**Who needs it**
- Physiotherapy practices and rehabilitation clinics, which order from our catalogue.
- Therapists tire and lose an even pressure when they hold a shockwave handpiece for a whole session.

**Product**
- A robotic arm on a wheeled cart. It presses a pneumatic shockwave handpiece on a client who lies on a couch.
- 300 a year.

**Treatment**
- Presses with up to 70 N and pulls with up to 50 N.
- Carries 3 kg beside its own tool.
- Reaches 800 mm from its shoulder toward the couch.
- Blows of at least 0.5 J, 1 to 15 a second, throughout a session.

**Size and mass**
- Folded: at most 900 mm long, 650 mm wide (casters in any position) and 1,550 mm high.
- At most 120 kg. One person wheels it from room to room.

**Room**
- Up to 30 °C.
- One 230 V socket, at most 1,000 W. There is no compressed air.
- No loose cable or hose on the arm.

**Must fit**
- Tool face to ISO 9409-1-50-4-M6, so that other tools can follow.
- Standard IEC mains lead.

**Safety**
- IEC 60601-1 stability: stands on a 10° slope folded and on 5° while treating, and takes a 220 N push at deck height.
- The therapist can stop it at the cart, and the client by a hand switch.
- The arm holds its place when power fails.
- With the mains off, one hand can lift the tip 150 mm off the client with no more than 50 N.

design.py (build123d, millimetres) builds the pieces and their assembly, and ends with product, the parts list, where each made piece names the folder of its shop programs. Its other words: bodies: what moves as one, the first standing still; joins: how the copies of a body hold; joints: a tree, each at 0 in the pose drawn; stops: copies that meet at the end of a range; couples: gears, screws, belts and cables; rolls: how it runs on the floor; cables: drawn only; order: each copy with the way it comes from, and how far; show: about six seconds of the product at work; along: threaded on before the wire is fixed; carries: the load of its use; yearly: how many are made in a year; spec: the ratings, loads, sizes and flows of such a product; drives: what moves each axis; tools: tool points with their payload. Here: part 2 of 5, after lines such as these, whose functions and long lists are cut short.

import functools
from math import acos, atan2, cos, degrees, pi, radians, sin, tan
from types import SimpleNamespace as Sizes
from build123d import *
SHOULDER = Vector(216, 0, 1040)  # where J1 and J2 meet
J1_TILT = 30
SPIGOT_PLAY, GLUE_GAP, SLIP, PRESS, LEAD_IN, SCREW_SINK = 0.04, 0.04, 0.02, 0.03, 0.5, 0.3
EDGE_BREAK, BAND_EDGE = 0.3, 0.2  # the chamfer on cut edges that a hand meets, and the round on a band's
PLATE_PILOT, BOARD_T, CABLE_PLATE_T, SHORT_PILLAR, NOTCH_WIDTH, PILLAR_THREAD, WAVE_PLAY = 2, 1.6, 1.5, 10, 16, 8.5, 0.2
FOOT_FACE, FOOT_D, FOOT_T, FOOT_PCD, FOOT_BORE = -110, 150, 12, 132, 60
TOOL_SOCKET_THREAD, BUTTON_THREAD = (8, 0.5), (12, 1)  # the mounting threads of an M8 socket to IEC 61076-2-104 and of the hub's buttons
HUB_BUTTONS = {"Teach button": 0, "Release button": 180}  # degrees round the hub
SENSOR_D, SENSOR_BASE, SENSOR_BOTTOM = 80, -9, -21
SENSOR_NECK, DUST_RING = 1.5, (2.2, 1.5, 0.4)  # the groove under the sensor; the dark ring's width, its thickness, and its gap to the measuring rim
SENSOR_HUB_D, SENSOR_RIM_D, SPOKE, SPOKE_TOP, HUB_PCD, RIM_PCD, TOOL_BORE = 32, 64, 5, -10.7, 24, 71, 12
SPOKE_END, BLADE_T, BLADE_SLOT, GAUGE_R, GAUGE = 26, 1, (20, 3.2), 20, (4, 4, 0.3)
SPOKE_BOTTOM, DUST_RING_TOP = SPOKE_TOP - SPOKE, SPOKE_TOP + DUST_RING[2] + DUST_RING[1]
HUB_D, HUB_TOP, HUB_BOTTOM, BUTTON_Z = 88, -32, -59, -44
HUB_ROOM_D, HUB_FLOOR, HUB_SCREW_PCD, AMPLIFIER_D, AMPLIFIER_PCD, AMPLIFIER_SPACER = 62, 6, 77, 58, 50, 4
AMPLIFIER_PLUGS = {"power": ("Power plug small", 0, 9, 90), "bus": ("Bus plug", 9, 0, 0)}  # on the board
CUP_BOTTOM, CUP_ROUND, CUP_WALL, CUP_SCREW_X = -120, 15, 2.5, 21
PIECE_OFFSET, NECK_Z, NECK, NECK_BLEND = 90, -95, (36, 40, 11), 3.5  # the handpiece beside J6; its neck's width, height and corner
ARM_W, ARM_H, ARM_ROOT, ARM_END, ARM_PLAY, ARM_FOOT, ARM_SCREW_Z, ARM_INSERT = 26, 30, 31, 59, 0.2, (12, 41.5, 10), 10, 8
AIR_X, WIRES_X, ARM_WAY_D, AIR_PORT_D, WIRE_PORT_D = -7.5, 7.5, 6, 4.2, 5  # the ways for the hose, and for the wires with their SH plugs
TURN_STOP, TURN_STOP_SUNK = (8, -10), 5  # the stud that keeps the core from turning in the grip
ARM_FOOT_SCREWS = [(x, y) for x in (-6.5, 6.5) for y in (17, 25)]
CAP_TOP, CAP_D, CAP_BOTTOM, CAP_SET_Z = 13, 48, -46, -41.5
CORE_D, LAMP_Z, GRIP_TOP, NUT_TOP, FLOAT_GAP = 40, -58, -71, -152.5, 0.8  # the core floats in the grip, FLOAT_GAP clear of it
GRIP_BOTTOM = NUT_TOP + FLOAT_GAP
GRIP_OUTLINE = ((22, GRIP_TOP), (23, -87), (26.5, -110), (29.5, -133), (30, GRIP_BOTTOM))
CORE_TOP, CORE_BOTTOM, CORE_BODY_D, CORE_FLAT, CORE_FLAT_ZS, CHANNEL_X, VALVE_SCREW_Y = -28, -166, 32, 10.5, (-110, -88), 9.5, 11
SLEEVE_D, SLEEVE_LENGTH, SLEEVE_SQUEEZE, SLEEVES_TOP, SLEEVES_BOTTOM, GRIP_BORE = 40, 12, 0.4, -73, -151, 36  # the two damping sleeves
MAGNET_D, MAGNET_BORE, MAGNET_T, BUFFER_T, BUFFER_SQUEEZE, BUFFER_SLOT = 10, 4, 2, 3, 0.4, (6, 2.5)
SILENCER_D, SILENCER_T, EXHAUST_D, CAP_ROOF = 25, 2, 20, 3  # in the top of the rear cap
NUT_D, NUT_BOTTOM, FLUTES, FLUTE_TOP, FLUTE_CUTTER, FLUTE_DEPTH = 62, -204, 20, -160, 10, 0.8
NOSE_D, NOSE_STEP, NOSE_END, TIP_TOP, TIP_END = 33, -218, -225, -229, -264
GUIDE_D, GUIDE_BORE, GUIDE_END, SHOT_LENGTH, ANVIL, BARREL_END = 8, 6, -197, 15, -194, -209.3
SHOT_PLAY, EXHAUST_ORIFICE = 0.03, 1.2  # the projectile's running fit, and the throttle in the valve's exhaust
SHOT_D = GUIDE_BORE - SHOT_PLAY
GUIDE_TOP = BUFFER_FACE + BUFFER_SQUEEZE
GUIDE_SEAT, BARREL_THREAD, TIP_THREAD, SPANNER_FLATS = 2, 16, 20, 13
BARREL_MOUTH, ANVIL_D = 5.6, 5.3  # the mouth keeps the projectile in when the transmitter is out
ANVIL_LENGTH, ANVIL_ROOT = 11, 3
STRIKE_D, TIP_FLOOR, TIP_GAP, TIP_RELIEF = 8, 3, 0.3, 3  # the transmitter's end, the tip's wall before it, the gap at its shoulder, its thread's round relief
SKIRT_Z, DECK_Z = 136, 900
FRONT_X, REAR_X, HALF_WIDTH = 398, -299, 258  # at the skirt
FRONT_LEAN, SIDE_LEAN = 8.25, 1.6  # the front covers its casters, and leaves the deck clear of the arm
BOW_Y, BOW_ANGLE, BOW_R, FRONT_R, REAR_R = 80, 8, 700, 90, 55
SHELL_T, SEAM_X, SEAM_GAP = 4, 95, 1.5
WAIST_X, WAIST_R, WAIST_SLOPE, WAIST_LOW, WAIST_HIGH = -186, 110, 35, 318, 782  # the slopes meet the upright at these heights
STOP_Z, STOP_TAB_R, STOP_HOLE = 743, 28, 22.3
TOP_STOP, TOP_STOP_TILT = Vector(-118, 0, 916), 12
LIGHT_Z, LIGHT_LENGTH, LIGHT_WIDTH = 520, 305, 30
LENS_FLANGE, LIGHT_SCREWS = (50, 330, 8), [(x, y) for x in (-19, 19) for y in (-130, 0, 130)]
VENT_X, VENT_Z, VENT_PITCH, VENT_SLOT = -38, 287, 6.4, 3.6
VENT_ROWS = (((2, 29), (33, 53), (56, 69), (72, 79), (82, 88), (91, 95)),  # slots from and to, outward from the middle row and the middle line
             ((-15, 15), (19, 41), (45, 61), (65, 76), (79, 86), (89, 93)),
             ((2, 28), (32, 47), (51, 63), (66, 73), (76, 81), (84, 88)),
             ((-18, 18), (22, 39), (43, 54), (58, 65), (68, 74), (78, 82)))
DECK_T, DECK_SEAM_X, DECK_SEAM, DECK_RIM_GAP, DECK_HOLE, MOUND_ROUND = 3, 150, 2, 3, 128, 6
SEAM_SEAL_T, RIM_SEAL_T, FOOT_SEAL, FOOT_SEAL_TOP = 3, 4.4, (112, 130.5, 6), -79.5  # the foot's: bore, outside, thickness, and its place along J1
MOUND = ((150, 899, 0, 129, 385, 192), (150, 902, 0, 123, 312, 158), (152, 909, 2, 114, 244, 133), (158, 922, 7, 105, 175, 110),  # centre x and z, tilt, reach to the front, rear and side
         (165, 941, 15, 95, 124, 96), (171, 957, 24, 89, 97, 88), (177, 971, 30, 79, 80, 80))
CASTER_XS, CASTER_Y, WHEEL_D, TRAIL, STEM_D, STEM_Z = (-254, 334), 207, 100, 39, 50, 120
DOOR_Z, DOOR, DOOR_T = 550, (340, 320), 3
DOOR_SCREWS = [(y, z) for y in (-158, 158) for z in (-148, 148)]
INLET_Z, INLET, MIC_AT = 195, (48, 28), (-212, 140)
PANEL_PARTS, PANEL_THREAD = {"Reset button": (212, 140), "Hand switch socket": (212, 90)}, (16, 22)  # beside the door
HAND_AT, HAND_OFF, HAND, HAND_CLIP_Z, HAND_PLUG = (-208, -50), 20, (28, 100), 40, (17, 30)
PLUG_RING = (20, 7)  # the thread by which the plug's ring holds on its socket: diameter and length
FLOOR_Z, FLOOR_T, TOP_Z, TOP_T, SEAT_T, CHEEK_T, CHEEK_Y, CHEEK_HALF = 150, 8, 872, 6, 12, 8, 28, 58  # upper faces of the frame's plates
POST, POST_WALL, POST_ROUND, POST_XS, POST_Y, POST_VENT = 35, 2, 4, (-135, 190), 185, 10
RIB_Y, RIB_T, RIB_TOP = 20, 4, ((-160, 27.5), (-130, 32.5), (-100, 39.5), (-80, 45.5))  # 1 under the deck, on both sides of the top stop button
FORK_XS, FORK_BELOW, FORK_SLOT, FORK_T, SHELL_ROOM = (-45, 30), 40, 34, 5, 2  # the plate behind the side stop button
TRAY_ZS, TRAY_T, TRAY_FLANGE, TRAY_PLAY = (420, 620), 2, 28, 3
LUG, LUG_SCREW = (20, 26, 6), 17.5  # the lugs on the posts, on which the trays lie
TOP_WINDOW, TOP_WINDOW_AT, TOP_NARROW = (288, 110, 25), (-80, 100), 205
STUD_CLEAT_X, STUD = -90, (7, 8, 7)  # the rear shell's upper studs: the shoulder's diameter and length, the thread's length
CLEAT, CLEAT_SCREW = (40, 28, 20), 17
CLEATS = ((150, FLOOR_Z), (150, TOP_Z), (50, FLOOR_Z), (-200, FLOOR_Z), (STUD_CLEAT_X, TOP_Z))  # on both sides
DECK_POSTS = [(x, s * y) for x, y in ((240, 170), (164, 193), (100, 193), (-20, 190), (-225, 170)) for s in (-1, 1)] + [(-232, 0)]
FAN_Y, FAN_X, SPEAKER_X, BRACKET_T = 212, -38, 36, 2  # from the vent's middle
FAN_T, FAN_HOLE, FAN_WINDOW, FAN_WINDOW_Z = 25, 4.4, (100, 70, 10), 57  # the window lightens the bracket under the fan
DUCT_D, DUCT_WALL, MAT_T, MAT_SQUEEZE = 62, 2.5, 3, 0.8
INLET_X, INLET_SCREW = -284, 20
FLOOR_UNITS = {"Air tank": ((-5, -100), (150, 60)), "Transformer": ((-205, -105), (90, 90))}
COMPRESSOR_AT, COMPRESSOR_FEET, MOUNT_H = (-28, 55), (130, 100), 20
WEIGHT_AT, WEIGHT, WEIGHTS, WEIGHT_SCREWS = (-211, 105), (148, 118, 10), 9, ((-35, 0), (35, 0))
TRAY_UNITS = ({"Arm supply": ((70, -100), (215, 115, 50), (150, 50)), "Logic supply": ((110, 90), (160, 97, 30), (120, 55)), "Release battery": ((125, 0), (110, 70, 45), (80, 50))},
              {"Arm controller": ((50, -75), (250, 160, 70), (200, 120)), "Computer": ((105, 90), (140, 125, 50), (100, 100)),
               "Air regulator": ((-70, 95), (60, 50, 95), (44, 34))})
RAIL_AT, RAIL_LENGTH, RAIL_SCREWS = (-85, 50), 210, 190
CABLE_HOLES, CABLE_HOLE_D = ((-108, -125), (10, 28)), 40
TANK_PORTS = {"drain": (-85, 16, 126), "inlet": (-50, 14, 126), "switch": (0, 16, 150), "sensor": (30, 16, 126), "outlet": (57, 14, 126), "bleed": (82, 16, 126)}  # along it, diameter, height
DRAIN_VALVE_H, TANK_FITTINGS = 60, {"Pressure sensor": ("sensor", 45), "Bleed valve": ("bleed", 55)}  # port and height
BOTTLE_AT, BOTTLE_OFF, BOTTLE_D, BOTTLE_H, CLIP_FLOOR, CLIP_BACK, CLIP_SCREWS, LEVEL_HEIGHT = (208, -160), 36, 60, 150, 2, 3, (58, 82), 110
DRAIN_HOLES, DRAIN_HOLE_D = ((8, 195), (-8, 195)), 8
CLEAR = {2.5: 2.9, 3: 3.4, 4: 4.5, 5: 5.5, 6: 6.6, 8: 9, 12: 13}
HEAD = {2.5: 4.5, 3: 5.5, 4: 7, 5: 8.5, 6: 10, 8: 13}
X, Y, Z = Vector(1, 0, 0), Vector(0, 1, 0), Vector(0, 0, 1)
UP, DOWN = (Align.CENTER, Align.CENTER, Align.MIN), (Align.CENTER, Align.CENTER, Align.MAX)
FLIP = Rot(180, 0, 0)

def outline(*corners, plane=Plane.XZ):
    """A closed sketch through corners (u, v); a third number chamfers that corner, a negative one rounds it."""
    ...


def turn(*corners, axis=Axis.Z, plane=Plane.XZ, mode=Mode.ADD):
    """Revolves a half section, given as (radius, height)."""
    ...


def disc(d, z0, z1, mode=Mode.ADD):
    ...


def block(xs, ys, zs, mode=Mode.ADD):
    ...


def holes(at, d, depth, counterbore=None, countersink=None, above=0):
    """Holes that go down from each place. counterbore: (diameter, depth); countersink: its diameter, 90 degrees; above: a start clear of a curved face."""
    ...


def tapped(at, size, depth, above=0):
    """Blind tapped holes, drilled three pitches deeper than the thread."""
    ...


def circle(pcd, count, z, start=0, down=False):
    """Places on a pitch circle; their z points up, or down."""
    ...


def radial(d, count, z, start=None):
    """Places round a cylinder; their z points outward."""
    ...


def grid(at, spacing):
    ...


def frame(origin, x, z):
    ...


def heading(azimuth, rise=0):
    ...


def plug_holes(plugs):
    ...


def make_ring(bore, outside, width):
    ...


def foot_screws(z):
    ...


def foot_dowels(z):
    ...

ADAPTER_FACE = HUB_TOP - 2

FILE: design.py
def make_tool_adapter():
    r, upper, lower = HUB_D / 2, (SENSOR_RIM_D - SPIGOT_PLAY) / 2, (HUB_ROOM_D - SPIGOT_PLAY) / 2
    with BuildPart() as adapter:
        turn((20, ADAPTER_FACE, LEAD_IN), (lower, ADAPTER_FACE, LEAD_IN), (lower, HUB_TOP), (r, HUB_TOP, 0.6), (r, SENSOR_BOTTOM - 4), (SENSOR_D / 2 - SENSOR_NECK, SENSOR_BOTTOM), (upper, SENSOR_BOTTOM),
             (upper, SENSOR_BOTTOM + 1.5, LEAD_IN), (20, SENSOR_BOTTOM + 1.5, LEAD_IN))
        holes(circle(RIM_PCD, 4, HUB_TOP, 45, True), CLEAR[4], 11, counterbore=(7.5, 4.5))
        tapped(hub_screws(HUB_TOP), 4, 6.5)
        tapped(amplifier_screws(ADAPTER_FACE), 2.5, 6)
    return adapter.part


def hub_screws(z):
    return circle(HUB_SCREW_PCD, 4, z, 30, True)


def amplifier_screws(z):
    return circle(AMPLIFIER_PCD, 3, z, 60, True)


def make_amplifier_board():
    with BuildPart() as board:
        disc(AMPLIFIER_D, 0, BOARD_T)
        disc(TOOL_BORE + 2, 0, BOARD_T, Mode.SUBTRACT)
        holes(circle(AMPLIFIER_PCD, 3, BOARD_T, 60), 2.7, BOARD_T)
        plug_holes(AMPLIFIER_PLUGS)
    return board.part


def hub_button(name):
    return radial(HUB_D, 1, BUTTON_Z, HUB_BUTTONS[name])[0]


def make_tool_hub():
    r, floor = HUB_D / 2, HUB_BOTTOM + HUB_FLOOR
    with BuildPart() as hub:
        turn((8, HUB_BOTTOM, 1), (r, HUB_BOTTOM, 0.3), (r, HUB_TOP, 0.6), (HUB_ROOM_D / 2, HUB_TOP, LEAD_IN), (HUB_ROOM_D / 2, floor, -0.8), (8, floor, 1))
        holes(hub_screws(HUB_BOTTOM), CLEAR[4], 27, counterbore=(7.5, 7))
        holes([Pos(x, y, floor) for x, y in ARM_FOOT_SCREWS], CLEAR[4], HUB_FLOOR)
        holes([Pos(x, 0, floor) for x in (-CUP_SCREW_X, CUP_SCREW_X)], 3, HUB_FLOOR)
        holes([hub_button(name) for name in HUB_BUTTONS], BUTTON_THREAD[0], 14.5, counterbore=(18, 3), above=0.2)
    return hub.part


def arm_face(y, x=0, z=0):
    """A place on the bracket's arm, looking back toward J6."""
    return frame((x, y, NECK_Z + z), X, -Y)


def make_bracket():
    y0, y1, foot = ARM_FOOT
    low, high = NECK_Z - ARM_H / 2, NECK_Z + ARM_H / 2
    with BuildPart() as bracket:
        extrude(outline((y0, HUB_BOTTOM), (y0, HUB_BOTTOM - foot), (ARM_ROOT, HUB_BOTTOM - foot), (ARM_ROOT, low), (ARM_END, low), (ARM_END, high), (y1, high), (y1, HUB_BOTTOM), plane=Plane.YZ), ARM_W / 2, both=True)
        holes([Pos(x, y, HUB_BOTTOM) for x, y in ARM_FOOT_SCREWS], 4, foot)
        holes([arm_face(ARM_ROOT, z=z) for z in (-ARM_SCREW_Z, ARM_SCREW_Z)], CLEAR[4], ARM_END - ARM_ROOT)
        holes([arm_face(ARM_ROOT, x) for x in (AIR_X, WIRES_X)], ARM_WAY_D, ARM_END - ARM_ROOT)
    return bracket.part


def make_cup():
    r = HUB_D / 2
    with BuildPart() as cup:
        turn((0, CUP_BOTTOM), (r, CUP_BOTTOM, -CUP_ROUND), (r, HUB_BOTTOM), (r - CUP_WALL, HUB_BOTTOM), (r - CUP_WALL, CUP_BOTTOM + CUP_WALL, CUP_WALL - CUP_ROUND), (0, CUP_BOTTOM + CUP_WALL))
        posts = [Pos(x, 0, CUP_BOTTOM) for x in (-CUP_SCREW_X, CUP_SCREW_X)]
        with Locations(*posts):
            disc(10.5, 1, HUB_BOTTOM - CUP_BOTTOM)
        holes([p * FLIP for p in posts], CLEAR[3], 61, counterbore=(6.5, 56.5))
        block((-ARM_W / 2 - 0.3, ARM_W / 2 + 0.3), (25, r + 1), (NECK_Z - ARM_H / 2 - 0.3, HUB_BOTTOM), Mode.SUBTRACT)
    return cup.part


def make_grip():
    """The handpiece's white shell, with the neck that meets the cup. It is bolted to the bracket, and carries the core in two damping sleeves."""
    floor, seat = ARM_END - PIECE_OFFSET, SLEEVE_LENGTH - SLEEVE_SQUEEZE
    with BuildPart() as grip:
        with BuildSketch(Plane.XZ):
            with BuildLine():
                Spline(*GRIP_OUTLINE)
                Polyline(GRIP_OUTLINE[-1], (0, GRIP_BOTTOM), (0, GRIP_TOP), GRIP_OUTLINE[0])
            make_face()
        revolve(axis=Axis.Z)
        with BuildSketch(Plane.XZ):
            with Locations((0, NECK_Z)):
                RectangleRounded(*NECK)
        extrude(amount=PIECE_OFFSET - 30)
        fillet([e for e in grip.edges(Select.NEW) if e.center().Y < -1], NECK_BLEND)
        with Locations((0, -PIECE_OFFSET)):
            disc(HUB_D + 0.6, GRIP_BOTTOM, GRIP_TOP, Mode.SUBTRACT)
        disc(GRIP_BORE, GRIP_BOTTOM, GRIP_TOP, Mode.SUBTRACT)
        holes([Pos(0, 0, GRIP_TOP)], SLEEVE_D - SLEEVE_SQUEEZE, GRIP_TOP - SLEEVES_TOP + seat, countersink=SLEEVE_D + 2 * LEAD_IN)
        holes([Pos(0, 0, GRIP_BOTTOM) * FLIP], SLEEVE_D - SLEEVE_SQUEEZE, SLEEVES_BOTTOM - GRIP_BOTTOM + seat, countersink=SLEEVE_D + 2 * LEAD_IN)
        with Locations(arm_face(floor)):
            Box(ARM_W + 2 * ARM_PLAY, ARM_H + 2 * ARM_PLAY, ARM_END, align=UP, mode=Mode.SUBTRACT)
        holes([arm_face(floor, z=z) for z in (-ARM_SCREW_Z, ARM_SCREW_Z)], 5, ARM_INSERT + 1)
        for at, d in (((AIR_X, 0), 11), ((WIRES_X, 0), 8), (TURN_STOP, 4 + 2 * FLOAT_GAP)):  # clear of fitting, wire seal and stud
            holes([arm_face(floor, *at)], d, -floor)
    return grip.part


def make_core():
    """The handpiece's body: only the band with the lamp shows."""
    r, body, band_end, bore, pocket = CORE_D / 2, CORE_BODY_D / 2, GRIP_TOP + FLOAT_GAP, GUIDE_D / 2 + 0.025, MAGNET_D / 2 + 0.1
    with BuildPart() as core:
        turn((bore, GUIDE_TOP), (pocket, GUIDE_TOP), (pocket, CORE_TOP, 0.2), (18, CORE_TOP, 0.7), (18, CORE_TOP - 7), (17.2, CORE_TOP - 7), (17.2, CORE_TOP - 10), (18.4, CORE_TOP - 10), (18.4, CAP_BOTTOM), (r, CAP_BOTTOM, 0.3),
             (r, band_end), (GRIP_BORE / 2, band_end), (GRIP_BORE / 2, SLEEVES_TOP, 0.3), (body, SLEEVES_TOP), (body, SLEEVES_BOTTOM, 0.3), (13.8, SLEEVES_BOTTOM), (13.8, NUT_TOP - 1.5), (15, NUT_TOP - 1.5), (15, CORE_BOTTOM, 1),
             (8, CORE_BOTTOM), (8, CORE_BOTTOM + BARREL_THREAD + 4), (7.5, CORE_BOTTOM + BARREL_THREAD + 4), (7.5, -115), (bore, -115))
        block((-body, body), (-body - 1, -CORE_FLAT), CORE_FLAT_ZS, Mode.SUBTRACT)
        holes([Pos(x, 0, CORE_TOP) for x in (-CHANNEL_X, CHANNEL_X)], 6, CORE_TOP - NECK_Z + 3)  # air and wires
        for x, d in ((AIR_X, AIR_PORT_D), (WIRES_X, WIRE_PORT_D)):
            holes([arm_face(-CORE_FLAT, x)], d, CORE_FLAT - 1)
            with Locations(arm_face(-1, x)):  # the drill's point
                Cone(0, d / 2, 0.3 * d, align=DOWN, mode=Mode.SUBTRACT)
        holes([arm_face(-CORE_FLAT, AIR_X)], 5, 6)  # M5, for the fitting
        tapped([arm_face(-CORE_FLAT, *TURN_STOP)], 4, TURN_STOP_SUNK + 1.5)
        tapped([Pos(0, y, CORE_TOP) for y in (-VALVE_SCREW_Y, VALVE_SCREW_Y)], 3, 7)
        holes(radial(CORE_D, 1, LAMP_Z, 0), 5, 9, above=0.2)
    return core.part


def make_rear_cap():
    r, roof = CAP_D / 2, CAP_TOP - CAP_ROOF
    with BuildPart() as cap:
        turn((EXHAUST_D / 2, CAP_TOP), (r, CAP_TOP, -2.5), (r, CAP_BOTTOM + 13), (r - 1.5, CAP_BOTTOM + 9), (r - 1.5, CAP_BOTTOM, 0.5), (18.5, CAP_BOTTOM, 0.3), (18.5, CORE_TOP - 9), (18, CORE_TOP - 9), (18, CORE_TOP + 2),
             (17.5, CORE_TOP + 2), (17.5, roof), (EXHAUST_D / 2, roof))
        disc(SILENCER_D, roof, roof + SILENCER_T, Mode.SUBTRACT)
        holes(radial(CAP_D - 3, 4, CAP_SET_Z, 0), 3, 5, above=0.5)
    return cap.part


def flutes():
    return circle(NUT_D + FLUTE_CUTTER - 2 * FLUTE_DEPTH, FLUTES, FLUTE_TOP)


def make_fluted_collar():
    """It is screwed home on the core's shoulder, where its spigot preloads both damping sleeves."""
    r = NUT_D / 2
    with BuildPart() as collar:
        turn((15, SLEEVES_BOTTOM), (GRIP_BORE / 2, SLEEVES_BOTTOM, 0.3), (GRIP_BORE / 2, NUT_TOP), (r, NUT_TOP, 1), (r, NUT_BOTTOM, -11),
             (NOSE_D / 2 + 0.3, NUT_BOTTOM, 0.3), (NOSE_D / 2 + 0.3, CORE_BOTTOM - 1), (15, CORE_BOTTOM - 1))
        holes(flutes(), FLUTE_CUTTER, FLUTE_TOP - NUT_BOTTOM)
    return collar.part


def make_barrel():
    top = CORE_BOTTOM + 2 + BARREL_THREAD
    with BuildPart() as barrel:
        turn((5.5, top, 0.3), (8, top, 0.7), (8, CORE_BOTTOM + 2), (7.2, CORE_BOTTOM + 2), (7.2, CORE_BOTTOM), (11, CORE_BOTTOM, 0.3), (11, BARREL_END + 14), (12, BARREL_END + 13), (12, BARREL_END + 3.3), (11.2, BARREL_END + 2.5), (11.2, BARREL_END, 0.3),
             (8.05, BARREL_END, 0.3), (8.05, GUIDE_END - 4), (BARREL_MOUTH / 2, GUIDE_END - 4), (BARREL_MOUTH / 2, GUIDE_END), (GUIDE_D / 2 + 0.05, GUIDE_END), (GUIDE_D / 2 + 0.05, GUIDE_END + GUIDE_SEAT), (5.5, GUIDE_END + GUIDE_SEAT))
    return barrel.part


def make_guide_tube():
    with BuildPart() as tube:
        disc(GUIDE_D, GUIDE_END, GUIDE_TOP)
        disc(GUIDE_BORE, GUIDE_END, GUIDE_TOP, Mode.SUBTRACT)
        holes(radial(GUIDE_D, 2, ANVIL + 0.2, 0), 2, 2, above=0.2)  # to the return chamber; still open under the projectile when it lies on the anvil
    return tube.part


def make_projectile():
    with BuildPart() as shot:
        turn((0, 0), (SHOT_D / 2, 0, 0.5), (SHOT_D / 2, SHOT_LENGTH, 0.5), (0, SHOT_LENGTH))
    return shot.part


def make_buffer():
    """Keeps the projectile off the magnet; its slot lets the air onto the projectile's end, out to the tube's wall."""
    with BuildPart() as buffer:
        with BuildSketch():
            Circle(MAGNET_D / 2)
            SlotOverall(*BUFFER_SLOT, mode=Mode.SUBTRACT)
        extrude(amount=BUFFER_T)
    return buffer.part


RING_ROOM, FLANGE_T = 1.7, 5  # for the transmitter's O-rings, and its flange between them


def make_transmitter():
    top, shoulder, thread_top, end = BARREL_END - RING_ROOM, TIP_TOP + TIP_GAP, TIP_TOP + TIP_GAP - TIP_RELIEF, TIP_END + TIP_FLOOR
    with BuildPart() as transmitter:
        turn((0, ANVIL), (ANVIL_D / 2, ANVIL, 0.3), (ANVIL_D / 2, ANVIL - ANVIL_LENGTH, -ANVIL_ROOT), (7.9, ANVIL - ANVIL_LENGTH, 0.5), (7.9, top, -0.5), (10, top, 0.3), (10, top - FLANGE_T, 0.3), (7.9, top - FLANGE_T, -0.5),
             (7.9, shoulder, 0.3), (5, shoulder), (5, thread_top - TIP_THREAD + 1), (STRIKE_D / 2, thread_top - TIP_THREAD, -1), (STRIKE_D / 2, end, 0.3), (0, end))
        with BuildSketch(Plane.XZ) as relief:
            SlotCenterPoint((9, shoulder - TIP_RELIEF / 2), (STRIKE_D / 2 + TIP_RELIEF / 2, shoulder - TIP_RELIEF / 2), TIP_RELIEF)
        revolve(relief.sketch, Axis.Z, mode=Mode.SUBTRACT)
        for side in (-1, 1):  # a spanner holds it while the tip is changed
            block((side * SPANNER_FLATS / 2, side * 9), (-9, 9), (shoulder, NOSE_END), Mode.SUBTRACT)
    return transmitter.part


def make_nose():
    floor, top = BARREL_END - 2 * RING_ROOM - FLANGE_T, BARREL_END + 14
    with BuildPart() as nose:
        turn((8.05, NOSE_END, 0.3), (13, NOSE_END, 1.5), (13, NOSE_STEP), (NOSE_D / 2, NOSE_STEP, 1), (NOSE_D / 2, top, 0.5), (12, top), (12, BARREL_END + 2), (11.5, BARREL_END + 2), (11.5, BARREL_END), (10.3, BARREL_END), (10.3, floor), (8.05, floor))
    return nose.part


TIP_TAPPED = TIP_TOP - TIP_THREAD - 4.5


def make_tip():
    """It is screwed on until its floor, wetted with gel, bears on the transmitter's end."""
    with BuildPart() as tip:
        turn((0, TIP_END), (9, TIP_END, -8.5), (10.5, TIP_TOP, 0.5), (5, TIP_TOP), (5, TIP_TAPPED), (4.25, TIP_TAPPED), (4.25, TIP_END + TIP_FLOOR), (0, TIP_END + TIP_FLOOR))
    return tip.part


def make_valve():
    with BuildPart() as valve:
        disc(33, 0, 34)
        holes([Pos(0, y, 34) for y in (-VALVE_SCREW_Y, VALVE_SCREW_Y)], CLEAR[3], 34, counterbore=(6, 28))
        holes([Pos(x, 0, 0) * FLIP for x in (-CHANNEL_X, 0)], 3, 6)
        holes([Pos(0, 0, 34)], EXHAUST_ORIFICE, 8, counterbore=(4, 6))  # the exhaust
        block((CHANNEL_X - 3, 20), (-3, 3), (0, 12), Mode.SUBTRACT)
    return valve.part


def make_silencer():
    with BuildPart() as silencer:
        disc(SILENCER_D - 0.1, 0, SILENCER_T)
    return silencer.part


def make_gauge():
    with BuildPart() as gauge:
        Box(*GAUGE, align=UP)
    return gauge.part


SENSOR_LINER = SPOKE_BOTTOM - 0.5, 13.5  # from the sensor's hub up through the tool flange


def make_sensor_liner():
    return make_ring(TOOL_BORE - 0.8, TOOL_BORE - GLUE_GAP, SENSOR_LINER[1] - SENSOR_LINER[0])


def make_damping_sleeve():
    return make_ring(CORE_BODY_D, SLEEVE_D, SLEEVE_LENGTH)


def make_wire_seal():
    """Drawn as it is when free."""
    with BuildPart() as seal:
        turn((1.3, -4), (WIRE_PORT_D / 2 + 0.25, -4, 0.4), (WIRE_PORT_D / 2 + 0.25, 0), (3.5, 0), (3.5, 1.5, 0.3), (1.3, 1.5))
    return seal.part


# ---------------------------------------------------------------- cabinet
def side_y(z):
    return HALF_WIDTH - (z - SKIRT_Z) * tan(radians(SIDE_LEAN))


def side_frame(x, z, side=-1):
    """A place on the outside of a side wall; z points outward, y up."""
    return frame((x, side * side_y(z), z), -side * X, heading(90 * side, SIDE_LEAN))


def front_frame(z):
    return frame((FRONT_X - (z - SKIRT_Z) * tan(radians(FRONT_LEAN)), 0, z), Y, heading(0, FRONT_LEAN))


@functools.cache
def hull(inset=0):
    """The cabinet as one solid, leaning in all round, its front slightly bowed."""
    walls = [((FRONT_X, 0), 0, FRONT_LEAN), ((REAR_X, 0), 180, SIDE_LEAN)]
    for s in (-1, 1):
        walls += [((FRONT_X, s * BOW_Y), s * BOW_ANGLE, FRONT_LEAN), ((0, s * HALF_WIDTH), s * 90, SIDE_LEAN)]
    with BuildPart() as body:
        block((-500, 500), (-500, 500), (SKIRT_Z, DECK_Z))
        for at, azimuth, lean in walls:
            out = heading(azimuth, lean)
            split(bisect_by=Plane(Vector(*at, SKIRT_Z) - out * inset, z_dir=out), keep=Keep.BOTTOM)
        for x, y, r in ((FRONT_X, BOW_Y, BOW_R), (FRONT_X, HALF_WIDTH, FRONT_R), (REAR_X, HALF_WIDTH, REAR_R)):
            upright = ShapeList(e for e in body.edges() if e.length > DECK_Z - SKIRT_Z - 1)
            fillet([upright.sort_by_distance((x, s * y, SKIRT_Z))[0] for s in (-1, 1)], r - inset)
    return body.part


def plan(z, inset):
    """The cabinet's outline at a height, laid on z = 0."""
    return Pos(0, 0, -z) * (hull(inset) & Plane.XY.offset(z) * Face.make_rect(2000, 2000)).faces()[0]


def ahead_of_seam(grow):
    """All that lies ahead of the seam, which steps round the stop button."""
    x = SEAM_X - grow
    with BuildPart() as ahead:
        with BuildSketch(Plane.XZ) as near:
            with Locations((x + 300, 500)):
                Rectangle(600, 1000)
            with Locations((SEAM_X, STOP_Z)):
                Circle(STOP_TAB_R + grow)
            fillet([v for v in near.vertices() if abs(v.Y - STOP_Z) < 40 and abs(v.X - x) < 0.01], 14 - grow)
        extrude(amount=400)
        block((x, x + 600), (0, 400), (0, 1000))
    return ahead.part


def make_front_shell():
    with BuildPart() as shell:
        add(hull())
        add(hull(SHELL_T), mode=Mode.SUBTRACT)
        add(ahead_of_seam(-SEAM_GAP / 2), mode=Mode.INTERSECT)
        holes([side_frame(SEAM_X, STOP_Z)], STOP_HOLE, SHELL_T)
        with BuildSketch(Plane(front_frame(LIGHT_Z))):
            SlotOverall(LIGHT_LENGTH, LIGHT_WIDTH, rotation=90)
        extrude(amount=-SHELL_T, mode=Mode.SUBTRACT)
    return shell.part


@functools.cache
def waist():
    """What is scooped out of the back."""
    run = 200
    rise = run * tan(radians(WAIST_SLOPE))
    with BuildPart() as scoop:
        extrude(outline((WAIST_X, WAIST_LOW, -WAIST_R), (WAIST_X, WAIST_HIGH, -WAIST_R), (WAIST_X - run, WAIST_HIGH + rise), (WAIST_X - run, WAIST_LOW - rise)), 400, both=True)
    return scoop.part


@functools.cache
def vent_slots():
    with BuildSketch() as slots:
        for row, spans in enumerate(VENT_ROWS):
            for a, b in spans:
                with Locations(*{(s * (a + b) / 2, up * row * VENT_PITCH) for s in (-1, 1) for up in (-1, 1)}):
                    SlotOverall(b - a, VENT_SLOT)
    return slots.sketch


def make_rear_shell():
    walls = [f for f in hull().faces() if abs(f.normal_at().Z) < 0.5]
    skin = [piece for f in walls if f.bounding_box().min.X < SEAM_X for piece in (f - waist() - ahead_of_seam(SEAM_GAP / 2)).faces()]
    with BuildPart() as shell:
        thicken(skin, -SHELL_T)
        for side in (-1, 1):
            extrude(side_frame(VENT_X, VENT_Z, side) * vent_slots(), SHELL_T + 1, both=True, mode=Mode.SUBTRACT)
        block((REAR_X - 5, REAR_X + 15), (-INLET[0] / 2 - 4, INLET[0] / 2 + 4), (INLET_Z - INLET[1] / 2 - 4, INLET_Z + INLET[1] / 2 + 4), Mode.SUBTRACT)
        block((REAR_X, WAIST_X), (-0.25, 0.25), (WAIST_HIGH, DECK_Z + 1), Mode.SUBTRACT)  # the blank's cemented butt joint over the waist
    return shell.part


def door_frame(y=0, z=0):
    return frame((WAIST_X, y, DOOR_Z + z), -Y, -X)


def by_bottle(y, z):
    """A place on the waist panel, from the bottle's foot."""
    return door_frame(BOTTLE_AT[0] + y, BOTTLE_AT[1] + z)


def make_waist_panel():
    skin = [piece for f in waist().faces() if abs(f.normal_at().Y) < 0.5 and f.center().X > WAIST_X - 190 for piece in (f & hull(SHELL_T + 0.15)).faces()]
    with BuildPart() as panel:
        thicken(skin, SHELL_T)
        with BuildSketch(Plane(door_frame())):
            RectangleRounded(DOOR[0] - 48, DOOR[1] - 48, 15)
        extrude(amount=-SHELL_T, mode=Mode.SUBTRACT)
        holes([door_frame(y, z) for y, z in DOOR_SCREWS] + [by_bottle(0, z) for z in CLIP_SCREWS], 5, SHELL_T)
        holes([door_frame(*MIC_AT), by_bottle(0, LEVEL_HEIGHT)], 12.3, SHELL_T)
        holes([by_bottle(*at) for at in DRAIN_HOLES], DRAIN_HOLE_D, SHELL_T)
        holes([door_frame(*at) for at in PANEL_PARTS.values()], PANEL_THREAD[0] + 0.3, SHELL_T)
    return panel.part


def make_door():
    with BuildPart() as door:
        with BuildSketch():
            RectangleRounded(*DOOR, 12)
            with Locations(*DOOR_SCREWS):
                Circle(CLEAR[4] / 2, mode=Mode.SUBTRACT)
            with Locations((0, 90)):
                with GridLocations(70, 10, 3, 8):
                    SlotOverall(60, 4, mode=Mode.SUBTRACT)
        extrude(amount=DOOR_T)
    return door.part


def mound_plane(row):
    return Plane(Pos(row[0], 0, row[1]) * Rot(0, row[2], 0))


TOP_STOP_FRAME = Pos(TOP_STOP) * Rot(0, -TOP_STOP_TILT, 0)
DECK_SEAM_FRAME = frame((DECK_SEAM_X, 0, DECK_Z), Y, X)


def mound(wall=0):
    """The hill under the arm, lofted from the deck up to the tilted seat; with a wall, the room under it."""
    def edge(row, way):
        return mound_plane(row).from_local_coords(((row[3], 0, 0), (-row[4], 0, 0), (0, row[5], 0))[way])

    rows, sections = list(MOUND), []
    for _ in range(2):  # rounds the corners between the rows
        cut = [tuple(u + (v - u) * t for u, v in zip(a, b)) for a, b in zip(rows, rows[1:]) for t in (0.25, 0.75)]
        rows = [rows[0], *cut[1:-1], rows[-1]]
    for k, row in enumerate(rows):
        plane, reach = mound_plane(row), []
        for way in range(3):
            slope = (edge(rows[min(k + 1, len(rows) - 1)], way) - edge(rows[max(k - 1, 0)], way)).normalized()
            inward = (plane.origin - edge(row, way)).normalized()
            reach.append(row[3 + way] - wall * tan(acos(slope.dot(inward)) / 2))
        front, rear, side = reach
        points = [((front if cos(a) > 0 else rear) * cos(a), side * sin(a)) for a in (2 * pi * i / 20 for i in range(20))]
        sections.append(plane.offset(-wall) * Face(Wire([Edge.make_spline(points, periodic=True, parameters=list(range(21)))])))
    with BuildPart() as hill:
        loft(sections)
        fillet(hill.faces().sort_by_distance(sections[-1].center())[0].edges(), MOUND_ROUND - wall)
        with Locations(TOP_STOP_FRAME * Pos(0, 0, -wall)):  # a flat pad for the stop button
            Cone(30 - wall / 3, 19 - wall / 3, 7, align=DOWN)
    return hill.part


def deck_plan():
    return plan(DECK_Z - 0.01, SHELL_T + DECK_RIM_GAP)


@functools.cache
def whole_deck():
    with BuildPart() as deck:
        extrude(Pos(0, 0, DECK_Z) * deck_plan(), DECK_T, dir=-Z)
        add(mound())
        add(mound(DECK_T), mode=Mode.SUBTRACT)
        holes([mound_plane(MOUND[-1]).location * Pos(0, 0, 1)], DECK_HOLE, 8)
        holes([TOP_STOP_FRAME], STOP_HOLE, 6)
    return deck.part


def make_deck(side):
    """The front (1) or rear (-1) half; they close round the arm's foot."""
    with BuildPart() as half:
        add(whole_deck())
        split(bisect_by=Plane.YZ.offset(DECK_SEAM_X + side * DECK_SEAM / 2), keep=Keep.TOP if side > 0 else Keep.BOTTOM)
    return half.part


def make_seam_seal():
    """The deck's section from the foot to the rim, laid flat; it is stuck to the front half's edge."""
    edge = (whole_deck() & DECK_SEAM_FRAME * Face.make_rect(2000, 2000)).faces().sort_by(Axis.Y)[-1]
    with BuildPart() as seal:
        extrude(DECK_SEAM_FRAME.inverse() * edge, SEAM_SEAL_T, dir=Z)
    return seal.part


def make_foot_seal():
    return make_ring(*FOOT_SEAL)


def make_rim_seal(side):
    """Stuck round the edge of the front (1) or rear (-1) half; the shells press on it."""
    middle, outside = DECK_Z - DECK_T / 2, SHELL_T + (DECK_RIM_GAP - RIM_SEAL_T) / 2
    with BuildPart() as seal:
        extrude(Pos(0, 0, DECK_Z) * (plan(middle, outside) - plan(middle, outside + RIM_SEAL_T)), DECK_T, dir=-Z)
        split(bisect_by=Plane.YZ.offset(DECK_SEAM_X), keep=Keep.TOP if side > 0 else Keep.BOTTOM)
    return seal.part

def make_lens():
    width, length, depth = LENS_FLANGE
    with BuildPart() as lens:
        with BuildSketch():
            SlotOverall(LIGHT_LENGTH - 0.6, LIGHT_WIDTH - 0.6, rotation=90)
        extrude(amount=SHELL_T)
        with BuildSketch():
            RectangleRounded(width, length, 5)
        extrude(amount=-depth)
        with BuildSketch(Plane.XY.offset(-depth)):  # the room for the lamps
            RectangleRounded(LIGHT_WIDTH - 4, length - 12, 7)
        extrude(amount=depth - 1.5, mode=Mode.SUBTRACT)
        holes([Pos(x, y, -depth) * FLIP for x, y in LIGHT_SCREWS], 4, 5.5)
    return lens.part


def make_light_board():
    with BuildPart() as board:
        with BuildSketch():
            Rectangle(LENS_FLANGE[0] - 2, LENS_FLANGE[1] - 6)
            with Locations(*LIGHT_SCREWS):
                Circle(1.6, mode=Mode.SUBTRACT)
        extrude(amount=BOARD_T)
    return board.part


def make_filter_mat():
    with BuildPart() as mat:
        with BuildSketch():
            RectangleRounded(210, 64, 8)
        extrude(amount=MAT_T)
    return mat.part


def make_cleat():
    """Bonded to a side wall (y = 0 at its foot), and screwed to a plate of the frame from below."""
    length, width, height = CLEAT
    with BuildPart() as cleat:
        extrude(outline((0, 0), (width, 0), (width, height), (height * tan(radians(SIDE_LEAN)), height), plane=Plane.YZ), length / 2, both=True)
        holes([Pos(0, CLEAT_SCREW, 0) * FLIP], 6, 14)
    return cleat.part


DECK_POST_H = DECK_Z - DECK_T - TOP_Z


def make_deck_post():
    with BuildPart() as post:
        turn((3, 0), (10, 0, 0.5), (10, DECK_POST_H), (0, DECK_POST_H), (0, 15), (3, 15))
    return post.part


# ---------------------------------------------------------------- frame
def inner_y(z):
    return side_y(z) - SHELL_T / cos(radians(SIDE_LEAN))


def cleat_screws(level):
    return [(x, s * (inner_y(z) - CLEAT_SCREW)) for x, z in CLEATS if z == level for s in (-1, 1)]


CASTERS = [(x, s * CASTER_Y) for x in CASTER_XS for s in (-1, 1)]
POSTS = [(x, s * POST_Y) for x in POST_XS for s in (-1, 1)]
FAN_FOOT_SCREWS = [(x, 40) for x in (-50, 50)]
INLET_FOOT_SCREWS = [(x, 20) for x in (-25, 25)]
EARTH_STUD = (-165, 15)


def fan_frame(side):
    """The foot of a fan bracket's outer face; y points inward."""
    return frame((VENT_X, side * (FAN_Y + BRACKET_T), FLOOR_Z), -side * X, Z)


INLET_FRAME = frame((INLET_X, 0, FLOOR_Z), -Y, Z)


def make_floor_plate():
    with BuildPart() as plate:
        extrude(plan(FLOOR_Z, SHELL_T + SHELL_ROOM), FLOOR_T, dir=-Z)
        chamfer(plate.faces().filter_by(Plane.XY).edges(), EDGE_BREAK)
        holes([Pos(*p) for p in CASTERS], CLEAR[12], FLOOR_T)
        holes([Pos(*p) for p in cleat_screws(FLOOR_Z) + [p for at, feet in FLOOR_UNITS.values() for p in grid(at, feet)]], CLEAR[5], FLOOR_T)
        feet = [fan_frame(s) * Pos(*p) for s in (-1, 1) for p in FAN_FOOT_SCREWS] + [INLET_FRAME * Pos(*p) for p in INLET_FOOT_SCREWS]
        for d, at in ((POST_VENT, [Pos(*p) for p in POSTS]), (6, [Pos(*p) for p in grid(COMPRESSOR_AT, COMPRESSOR_FEET)]), (8, [Pos(*WEIGHT_AT) * Pos(*p) for p in WEIGHT_SCREWS]),
                      (5, [Pos(0, 0, -FLOOR_Z) * p for p in feet] + [Pos(*EARTH_STUD)])):  # these lie open below
            holes([Pos(0, 0, -FLOOR_T) * p * FLIP for p in at], d, FLOOR_T, countersink=d + 2 * EDGE_BREAK)
    return plate.part


def make_counterweight():
    with BuildPart() as weight:
        with BuildSketch():
            RectangleRounded(*WEIGHT[:2], 8)
            with Locations(*WEIGHT_SCREWS):
                Circle(5, mode=Mode.SUBTRACT)
        extrude(amount=WEIGHT[2])
    return weight.part


J1_AXIS = heading(0, 90 - J1_TILT)
SEAT = frame(SHOULDER + J1_AXIS * FOOT_FACE, -Y, J1_AXIS)
SEAT_UNDER = SEAT.position - J1_AXIS * SEAT_T


def make_top_plate():
    """Narrow at the back, where the rear shell's studs pass on their way into its two slots."""
    stud_y, slot, mouth = inner_y(TOP_Z) - CLEAT_SCREW, STUD[0] + 0.6, STUD_CLEAT_X - 15
    with BuildPart() as plate:
        extrude(plan(TOP_Z, SHELL_T + SHELL_ROOM), TOP_T, dir=-Z)
        block((REAR_X, -245), (-300, 300), (-TOP_T, 0), Mode.SUBTRACT)
        with BuildSketch():
            with Locations(TOP_WINDOW_AT):
                RectangleRounded(*TOP_WINDOW)
            Polygon((REAR_X, TOP_NARROW), (mouth - 5, TOP_NARROW), (mouth + 5, stud_y - slot / 2), (mouth + 5, stud_y + slot / 2), (mouth, stud_y + slot), (mouth, HALF_WIDTH), (REAR_X, HALF_WIDTH), align=None)
            SlotCenterPoint((mouth, stud_y), (STUD_CLEAT_X + 2, stud_y), slot)
            mirror(about=Plane.XZ)
            with Locations((TOP_STOP.X + 8, 0)):
                SlotOverall(46, 24)
            with Locations((SEAT_UNDER.X - 15, 0)):
                SlotOverall(80, 30)
        extrude(amount=-TOP_T, mode=Mode.SUBTRACT)
        holes([Pos(*p) for p in cleat_screws(TOP_Z) + DECK_POSTS], 6, TOP_T)
    return plate.part


POST_LENGTH = TOP_Z - TOP_T - FLOOR_Z


def make_post():
    with BuildPart() as post:
        with BuildSketch():
            RectangleRounded(POST, POST, POST_ROUND)
            RectangleRounded(POST - 2 * POST_WALL, POST - 2 * POST_WALL, POST_ROUND - POST_WALL, mode=Mode.SUBTRACT)
        extrude(amount=POST_LENGTH)
    return post.part


def make_tray_lug():
    """Welded to a post's inner face, y = 0; the tray lies on z = 0."""
    width, length, t = LUG
    with BuildPart() as lug:
        extrude(outline((-width / 2, 0), (width / 2, 0), (width / 2, length, -5), (-width / 2, length, -5), plane=Plane.XY), t, dir=-Z)
        holes([Pos(0, LUG_SCREW)], 5, t)
    return lug.part


def make_cheek():
    high, run, rise = SEAT_UNDER.Z - TOP_Z, CHEEK_HALF * cos(radians(J1_TILT)), CHEEK_HALF * sin(radians(J1_TILT))
    with BuildPart() as cheek:
        extrude(outline((-run - 25, 0), (run + 15, 0), (run, high - rise), (-run, high + rise), plane=Plane.XY), CHEEK_T, dir=Z)
    return cheek.part


def make_rib():
    """Takes a blow on the top stop button off the deck."""
    with BuildPart() as rib:
        extrude(outline((RIB_TOP[0][0], 0), (RIB_TOP[-1][0], 0), *RIB_TOP[::-1], plane=Plane.XY), RIB_T, dir=Z)
    return rib.part


def make_stop_fork():
    """Hangs from the top plate and takes a blow on the side stop button off the shell; open to the front, the way that the shell comes off."""
    lean = radians(SIDE_LEAN)
    top = (TOP_Z - TOP_T - STOP_Z + (SHELL_T + SHELL_ROOM) * sin(lean)) / cos(lean)
    with BuildPart() as fork:
        with BuildSketch():
            add(outline((FORK_XS[0], top), (FORK_XS[0], -FORK_BELOW, -10), (FORK_XS[1], -FORK_BELOW, -5), (FORK_XS[1], top), plane=Plane.XY))
            SlotCenterPoint((FORK_XS[1], 0), (0, 0), FORK_SLOT, mode=Mode.SUBTRACT)
        extrude(amount=FORK_T)
    return fork.part


def make_seat():
    with BuildPart() as seat:
        turn((18, -SEAT_T, 1), (FOOT_D / 2, -SEAT_T, 1), (FOOT_D / 2, 0, 1), (18, 0, 1))
        holes(foot_screws(0), 8, SEAT_T)
        holes(foot_dowels(0), 6, SEAT_T)
    return seat.part


TRAY_XS, TRAY_Y = (POST_XS[0] - POST / 2, POST_XS[1] + POST / 2), POST_Y - POST / 2 - TRAY_PLAY
POST_FACES = [Pos(x, y) * Rot(0, 0, 0 if y < 0 else 180) * Pos(0, POST / 2) for x, y in POSTS]
TRAY_SCREWS = [p * Pos(0, LUG_SCREW) for p in POST_FACES]


def rail_screws():
    return [(RAIL_AT[0], RAIL_AT[1] + s * RAIL_SCREWS / 2) for s in (-1, 1)]


def make_tray(level):
    y, t, high = TRAY_Y, TRAY_T, TRAY_FLANGE - TRAY_T
    with BuildPart() as tray:
        extrude(outline((-y, high), (-y, -t, -2 * t), (y, -t, -2 * t), (y, high), (y - t, high), (y - t, 0, -t), (t - y, 0, -t), (t - y, high), plane=Plane.YZ.offset(TRAY_XS[0])), TRAY_XS[1] - TRAY_XS[0], dir=X)
        holes(TRAY_SCREWS, 7, t)  # wide, for a welded frame
        holes([Pos(*p) for at, size, feet in TRAY_UNITS[level].values() for p in grid(at, feet)] + [Pos(*p) for p in rail_screws() if level == 0], CLEAR[4], t)
        holes([Pos(*p) for p in CABLE_HOLES], CABLE_HOLE_D, t)
    return tray.part


def angle_bracket(width, height, foot=32):
    t = BRACKET_T
    extrude(outline((0, height), (0, 0, -2 * t), (foot, 0), (foot, t), (t, t, -t), (t, height), plane=Plane.YZ), width / 2, both=True)


def on_upright(x, z):
    """A place on the outer face of an angle bracket."""
    return frame((x, 0, z), X, -Y)


FAN_SCREWS, SPEAKER_SCREWS = grid((0, 0), (50, 50)), [(0, -30), (0, 30)]


def make_fan_bracket():
    z = VENT_Z - FLOOR_Z
    with BuildPart() as bracket:
        angle_bracket(144, z + 38, 50)
        holes([Pos(*p, BRACKET_T) for p in FAN_FOOT_SCREWS], CLEAR[5], BRACKET_T)
        holes([on_upright(FAN_X, z)], 57, BRACKET_T)
        holes([on_upright(SPEAKER_X, z)], 46, BRACKET_T)
        with BuildSketch(Plane(on_upright(0, FAN_WINDOW_Z))):
            RectangleRounded(*FAN_WINDOW)
        extrude(amount=-BRACKET_T, mode=Mode.SUBTRACT)
        holes([on_upright(FAN_X + x, z + y) for x, y in FAN_SCREWS] + [on_upright(SPEAKER_X + x, z + y) for x, y in SPEAKER_SCREWS], CLEAR[4], BRACKET_T)
    return bracket.part


def duct_length():
    return inner_y(VENT_Z) - MAT_T + MAT_SQUEEZE - FAN_Y - BRACKET_T


def make_fan_duct():
    """From the fan into the filter mat, so that the fan draws room air and not the cabinet's."""
    with BuildPart() as duct:
        disc(DUCT_D, 0, duct_length() + 2)
        disc(DUCT_D - 2 * DUCT_WALL, 0, duct_length() + 2, Mode.SUBTRACT)
        split(bisect_by=Plane(Pos(0, 0, duct_length()) * Rot(-SIDE_LEAN, 0, 0)), keep=Keep.BOTTOM)
    return duct.part


def make_inlet_bracket():
    z = INLET_Z - FLOOR_Z
    with BuildPart() as bracket:
        angle_bracket(84, z + 28)
        holes([Pos(*p, BRACKET_T) for p in INLET_FOOT_SCREWS], CLEAR[5], BRACKET_T)
        block((-INLET[0] / 2 - 0.3, INLET[0] / 2 + 0.3), (0, BRACKET_T), (z - INLET[1] / 2 - 0.3, z + INLET[1] / 2 + 0.3), Mode.SUBTRACT)
        holes([on_upright(0, z + s * INLET_SCREW) for s in (-1, 1)], CLEAR[3], BRACKET_T)
    return bracket.part


# ---------------------------------------------------------------- twin-wheel caster; the origin is on the floor under its stem
AXLE = frame((-TRAIL, 0, WHEEL_D / 2), X, Y)


def make_caster_stem():
    with BuildPart() as stem:
        disc(STEM_D, STEM_Z, FLOOR_Z - FLOOR_T)
        disc(12, STEM_Z, FLOOR_Z - FLOOR_T + 30)  # M12
        disc(20, STEM_Z - 40, STEM_Z)
    return stem.part


def make_caster_fork():
    with BuildPart() as fork:
        turn((0, 22), (STEM_D / 2, 22, -22), (STEM_D / 2, STEM_Z - 0.1), (0, STEM_Z - 0.1))
        with Locations(AXLE):
            disc(WHEEL_D - 5, -17, 17)
            for s in (-1, 1):
                disc(WHEEL_D + 2, s * 17, s * 40, Mode.SUBTRACT)
            disc(10.1, -17, 17, Mode.SUBTRACT)
        disc(20.1, STEM_Z - 40.1, STEM_Z, Mode.SUBTRACT)
    return fork.part


def make_caster_wheels():
    half = [(5, 17.2), (12, 17.2), (12, 19), (44, 19), (44, 34), (42.8, 34), (42.8, 38, -1.5), (14, 40.5), (12, 39.3), (0, 39.3)]  # a groove parts the cap from the tyre
    with BuildPart() as wheels:
        turn(*half, *[(c[0], -c[1], *c[2:]) for c in reversed(half)])
    return wheels.part


def make_caster_tyre():
    with BuildPart() as tyre:
        turn((44, -9), (WHEEL_D / 2, -9, -3), (WHEEL_D / 2, 9, -3), (44, 9))
    return tyre.part


def make_caster_pedal():
    """The rocker: its tail locks the caster, its tab frees it."""
    with BuildPart() as pedal:
        extrude(outline((-50, 90), (-56, 133, -2.5), (-63, 133, -2.5), (-65, 100, -20), (-92, 58, -12), (-112, 53, -2.5), (-112, 46, -2.5), (-80, 46)), 16.5, both=True)
        with BuildSketch(Plane.YZ):
            with Locations((0, 83)):
                RectangleRounded(33.1, 100, 14)
            with Locations((0, 50)):
                Rectangle(34, 60)
        extrude(amount=-120, mode=Mode.INTERSECT)
        with Locations(AXLE):
            disc(WHEEL_D - 5, -17, 17, Mode.SUBTRACT)
    return pedal.part


def make_stop_switch():
    with BuildPart() as switch:
        turn((0, -38), (10, -38), (10, -14), (11, -14), (11, 0), (14.5, 0), (14.5, 3.5, 1), (6.05, 3.5), (6.05, -10), (0, -10))
    return switch.part


def make_stop_head():
    with BuildPart() as head:
        turn((0, -6), (6, -6), (6, 8), (13, 8), (19, 10.5), (19, 13, -1.5), (8.5, 16.4), (8.5, 15.8), (7.8, 15.8), (7.8, 17, -0.8), (0, 17))
    return head.part


# ---------------------------------------------------------------- standard parts
def make_screw(standard, size, length):
    """The origin is the face that bears on the work, or the top of a countersunk or set screw; the shank points down."""
    shank = [(size / 2, -length, 0.12 * size), (0, -length)]
    head = {"ISO4762": [(0, size), (HEAD[size] / 2, size, 0.1 * size), (HEAD[size] / 2, 0), (size / 2, 0)],
            "ISO7380": [(0, 0.55 * size), (0.45 * size, 0.55 * size), (0.8 * size, 0.3 * size), (0.95 * size, 0.08 * size), (0.95 * size, 0), (size / 2, 0)],
            "ISO10642": [(0, 0), (1.12 * size, 0), (size / 2, -0.62 * size)],
            "ISO4026": [(0, 0), (size / 2, 0)]}[standard]
    with BuildPart() as screw:
        turn(*head, *shank)
        with BuildSketch(Plane.XY.offset(head[0][1])):
            RegularPolygon({"ISO4762": 0.4, "ISO4026": 0.25}.get(standard, 0.31) * size, 6, major_radius=False)
        extrude(amount=-0.45 * size, mode=Mode.SUBTRACT)
    return screw.part


def make_shoulder_screw():
    """DIN 923; the origin is the shoulder that bears on the work."""
    d, shoulder, length = STUD
    with BuildPart() as screw:
        turn((0, -length), (2.5, -length, 0.6), (2.5, 0), (d / 2, 0), (d / 2, shoulder), (5.5, shoulder), (5.5, shoulder + 2.7, 0.5), (0, shoulder + 2.7))
        block((-6, 6), (-0.6, 0.6), (shoulder + 1.4, shoulder + 2.7), Mode.SUBTRACT)
    return screw.part


def make_nut(size, flats, height):
    with BuildPart() as nut:
        with BuildSketch():
            RegularPolygon(flats / 2, 6, major_radius=False)
            Circle(size / 2, mode=Mode.SUBTRACT)
        extrude(amount=height)
    return nut.part


def make_lock_nut(size, flats, height, overall):
    with BuildPart() as nut:
        add(make_nut(size, flats, height))
        turn((size / 2, height), (0.47 * flats, height), (0.4 * flats, overall), (size / 2, overall))
    return nut.part


def make_pin(d, length):
    with BuildPart() as pin:
        turn((0, 0), (d / 2, 0, 0.1 * d), (d / 2, length, 0.1 * d), (0, length))
    return pin.part


def make_insert(size, length):
    with BuildPart() as insert:
        disc(size + 1, -length, 0)
        disc(size, -length, 0, Mode.SUBTRACT)
    return insert.part


def make_o_ring(bore, cord):
    with BuildPart() as ring:
        Torus((bore + cord) / 2, cord / 2)
    return ring.part


def make_panel_part(thread, length, head_d, head):
    """A socket, lamp, button or microphone: a head on the panel, a threaded body behind it."""
    with BuildPart() as part:
        turn((0, -length), (thread / 2, -length, 0.3), (thread / 2, 0), (head_d / 2, 0), (head_d / 2, head, 0.3), (head_d / 2 - 1.2, head), (head_d / 2 - 1.2, head - 0.6), (0, head - 0.6))
    return part.part


def make_lamp():
    with BuildPart() as lamp:
        turn((0, -7), (2.48, -7), (2.48, 1, -2), (0, 1))
    return lamp.part


def make_fitting():
    with BuildPart() as fitting:
        turn((1.25, -4), (2.5, -4), (2.5, 0), (4.5, 0), (4.5, 12), (3.8, 12), (3.8, 14), (2, 14), (2, 3), (1.25, 3))
    return fitting.part


# ---------------------------------------------------------------- bought units in the cabinet
FOOT_THREAD = 8


def make_box_unit(size, feet, finned=False):
    """A supply, controller or computer, with its terminals along the -x end."""
    x, y, z = size
    with BuildPart() as unit:
        Box(x, y, z, align=UP)
        block((-x / 2, 14 - x / 2), (4 - y / 2, y / 2 - 4), (z / 2, z), Mode.SUBTRACT)
        if finned:
            with Locations((10, 0, z)):
                with GridLocations(1, 12, 1, int(y / 12) - 1):
                    Box(x - 30, 7, 8, align=DOWN, mode=Mode.SUBTRACT)
        holes([Pos(*p) * FLIP for p in grid((0, 0), feet)], 4, FOOT_THREAD)
    return unit.part


def make_regulator(size, feet):
    x, y, z = size
    with BuildPart() as unit:
        Box(x, y, z, align=UP)
        block((-x / 2 - 44, -x / 2), (-20, 20), (z - 30, z))
        with Locations((-x / 2 - 24, 0)):
            disc(34, 10, z - 30)
        holes([Pos(*p) * FLIP for p in grid((0, 0), feet)], 4, FOOT_THREAD)
    return unit.part


TAPPED_PORTS = {name: Pos(TANK_PORTS[name][0], 0, TANK_PORTS[name][2]) for name in ("drain", "sensor", "bleed")}  # M10 x 1
DRAIN_PORT = TAPPED_PORTS["drain"]  # over a dip tube to the tank's belly


def make_tank():
    feet = FLOOR_UNITS["Air tank"][1]
    with BuildPart() as tank:
        with Locations(*[(s * feet[0] / 2, 0, 0) for s in (-1, 1)]):
            Box(20, feet[1] + 20, 30, align=UP)
        turn((-120, 0), (-120, 50, -30), (120, 50, -30), (120, 0), plane=Plane.XZ.shift_origin((0, 0, 62)), axis=Axis((0, 0, 62), X))
        for x, d, top in TANK_PORTS.values():
            with Locations((x, 0)):
                disc(d, 100, top)
        holes(TAPPED_PORTS.values(), 10, 9)
        holes([Pos(*p) * FLIP for p in grid((0, 0), feet)], 5, FOOT_THREAD + 2)
    return tank.part


def make_drain_valve():
    with BuildPart() as valve:
        turn((0, -8), (5, -8, 0.5), (5, 0), (11, 0), (11, 22), (14, 22), (14, DRAIN_VALVE_H, 1), (0, DRAIN_VALVE_H))
        with Locations(frame((0, 0, 11), Z, -X)):
            disc(9, 0, 20)
    return valve.part


def make_tank_fitting(height):
    with BuildPart() as fitting:
        turn((0, -8), (5, -8, 0.5), (5, 0), (9, 0), (9, height, 1), (0, height))
        with BuildSketch():
            RegularPolygon(9.5, 6, major_radius=False)
        extrude(amount=10)
    return fitting.part


def make_bottle():
    r = BOTTLE_D / 2
    with BuildPart() as bottle:
        turn((0, 4), (10, 4), (14, 0), (r, 0, -4), (r, BOTTLE_H - 25, -6), (19, BOTTLE_H - 15), (19, BOTTLE_H, 1), (0, BOTTLE_H))
    return bottle.part


def make_bottle_clip():
    """Its back lies on the panel, toward +x; the bottle pulls out the other way."""
    r = BOTTLE_D / 2
    with BuildPart() as clip:
        turn((0, -CLIP_FLOOR), (r + 2, -CLIP_FLOOR), (r + 2, 45), (r, 45, 1), (r, 0), (0, 0))
        block((-r - 2, -0.4 * r), (-r - 2, r + 2), (0, 45), Mode.SUBTRACT)
        block((r + 0.5, BOTTLE_OFF), (-8, 8), (-CLIP_FLOOR, 43))
        block((BOTTLE_OFF - CLIP_BACK, BOTTLE_OFF), (-12, 12), (-CLIP_FLOOR, CLIP_SCREWS[1] + 10))
        holes([frame((BOTTLE_OFF, 0, z), Y, X) for z in CLIP_SCREWS], CLEAR[4], CLIP_BACK)
    return clip.part


def make_transformer():
    with BuildPart() as unit:
        turn((12, 0), (75, 0, -4), (75, 80, -16), (12, 80, -10))
        holes([Pos(*p) * FLIP for p in grid((0, 0), FLOOR_UNITS["Transformer"][1])], 5, FOOT_THREAD + 2)
    return unit.part


def make_compressor():
    with BuildPart() as unit:
        Box(COMPRESSOR_FEET[0] + 26, COMPRESSOR_FEET[1] + 26, 4, align=UP)
        block((-45, 45), (-30, 30), (4, 30))
        with Locations(frame((0, 0, 54), Y, X)):
            disc(84, -100, 100)
        for x in (-70, 70):
            with Locations((x, 0)):
                disc(56, 54, 125)
        block((-100, 100), (-30, 30), (125, 142))
        holes([Pos(*p, 4) for p in grid((0, 0), COMPRESSOR_FEET)], CLEAR[6], 4)
    return unit.part


def make_mount():
    with BuildPart() as mount:
        disc(25, 0, MOUNT_H)
        disc(6, -9, 0)
        holes([Pos(0, 0, MOUNT_H)], 6, 8)
    return mount.part


def make_tray_bush():
    r = CABLE_HOLE_D / 2
    with BuildPart() as bush:
        turn((r - 1.5, 1.5, -0.8), (r + 2, 1.5), (r + 2, 0), (r - 0.1, 0), (r - 0.1, -TRAY_T - 0.2), (r + 0.4, -TRAY_T - 0.2), (r - 0.6, -9), (r - 1.5, -9))
    return bush.part


def make_hand_switch():
    d, length = HAND
    with BuildPart() as switch:
        turn((0, 0), (d / 2, 0, 3), (d / 2, length, 3), (8, length), (8, length + 4, 1), (0, length + 4))
    return switch.part


def make_hand_plug():
    """Its ring is screwed over the socket's rim, which is at z = 0."""
    (d, length), (bore, deep) = HAND_PLUG, PLUG_RING
    with BuildPart() as plug:
        turn((0, 0), (bore / 2, 0), (bore / 2, -deep), (bore / 2 + 2, -deep, 0.5), (bore / 2 + 2, 8, 1), (d / 2, 8), (d / 2, length, 1), (0, length))
    return plug.part


def make_switch_clip():
    """Its back lies on the panel, toward +x; the hand switch pulls out the other way."""
    d, high = HAND[0], 20
    with BuildPart() as clip:
        disc(d + 4, 0, high)
        block((0, HAND_OFF), (-9, 9), (0, high))
        disc(d, 0, high, Mode.SUBTRACT)
        block((-d / 2 - 3, -0.2 * d), (-d / 2 - 3, d / 2 + 3), (0, high), Mode.SUBTRACT)
    return clip.part


def make_hose_grommet():
    r = DRAIN_HOLE_D / 2
    with BuildPart() as grommet:
        turn((2, 1.5), (r + 2, 1.5, -0.8), (r + 2, 0), (r, 0), (r, -SHELL_T), (r + 0.6, -SHELL_T), (r - 0.5, -SHELL_T - 3), (2, -SHELL_T - 3))
    return grommet.part


def make_rail():
    """EN 60715 top hat rail, 35 x 7.5."""
    with BuildPart() as rail:
        extrude(outline((-17.5, 7.5), (-17.5, 6.5), (-13.5, 6.5), (-13.5, 0), (13.5, 0), (13.5, 6.5), (17.5, 6.5), (17.5, 7.5), (12.5, 7.5), (12.5, 1), (-12.5, 1), (-12.5, 7.5)), RAIL_LENGTH / 2, both=True)
        holes([Pos(0, s * RAIL_SCREWS / 2, 1) for s in (-1, 1)], CLEAR[4], 1)
    return rail.part


def make_rail_unit(width, height):
    with BuildPart() as unit:
        block((-42, 42), (-width / 2, width / 2), (4, height - 20))
        block((-24, 24), (-width / 2, width / 2), (4, height))
        block((-17.5, 17.5), (-width, width), (6.5, 7.5), Mode.SUBTRACT)
        block((-15, 15), (-width, width), (0, 7.5), Mode.SUBTRACT)
    return unit.part


def make_fan():
    with BuildPart() as fan:
        with BuildSketch():
            RectangleRounded(60, 60, 4)
            Circle(28.5, mode=Mode.SUBTRACT)
            Circle(13)
            with PolarLocations(20, 7):
                Rectangle(19, 9, rotation=20)
            with Locations(*FAN_SCREWS):
                Circle(FAN_HOLE / 2, mode=Mode.SUBTRACT)
        extrude(amount=-FAN_T)
    return fan.part


def make_speaker():
    with BuildPart() as speaker:
        turn((0, -9), (22, -1), (22, 0), (25, 0), (25, -6), (15, -16), (15, -26), (0, -26))
        with Locations(*SPEAKER_SCREWS):
            Box(10, 13, 5, align=DOWN)
        holes([Pos(*p) for p in SPEAKER_SCREWS], 4, 5)
    return speaker.part
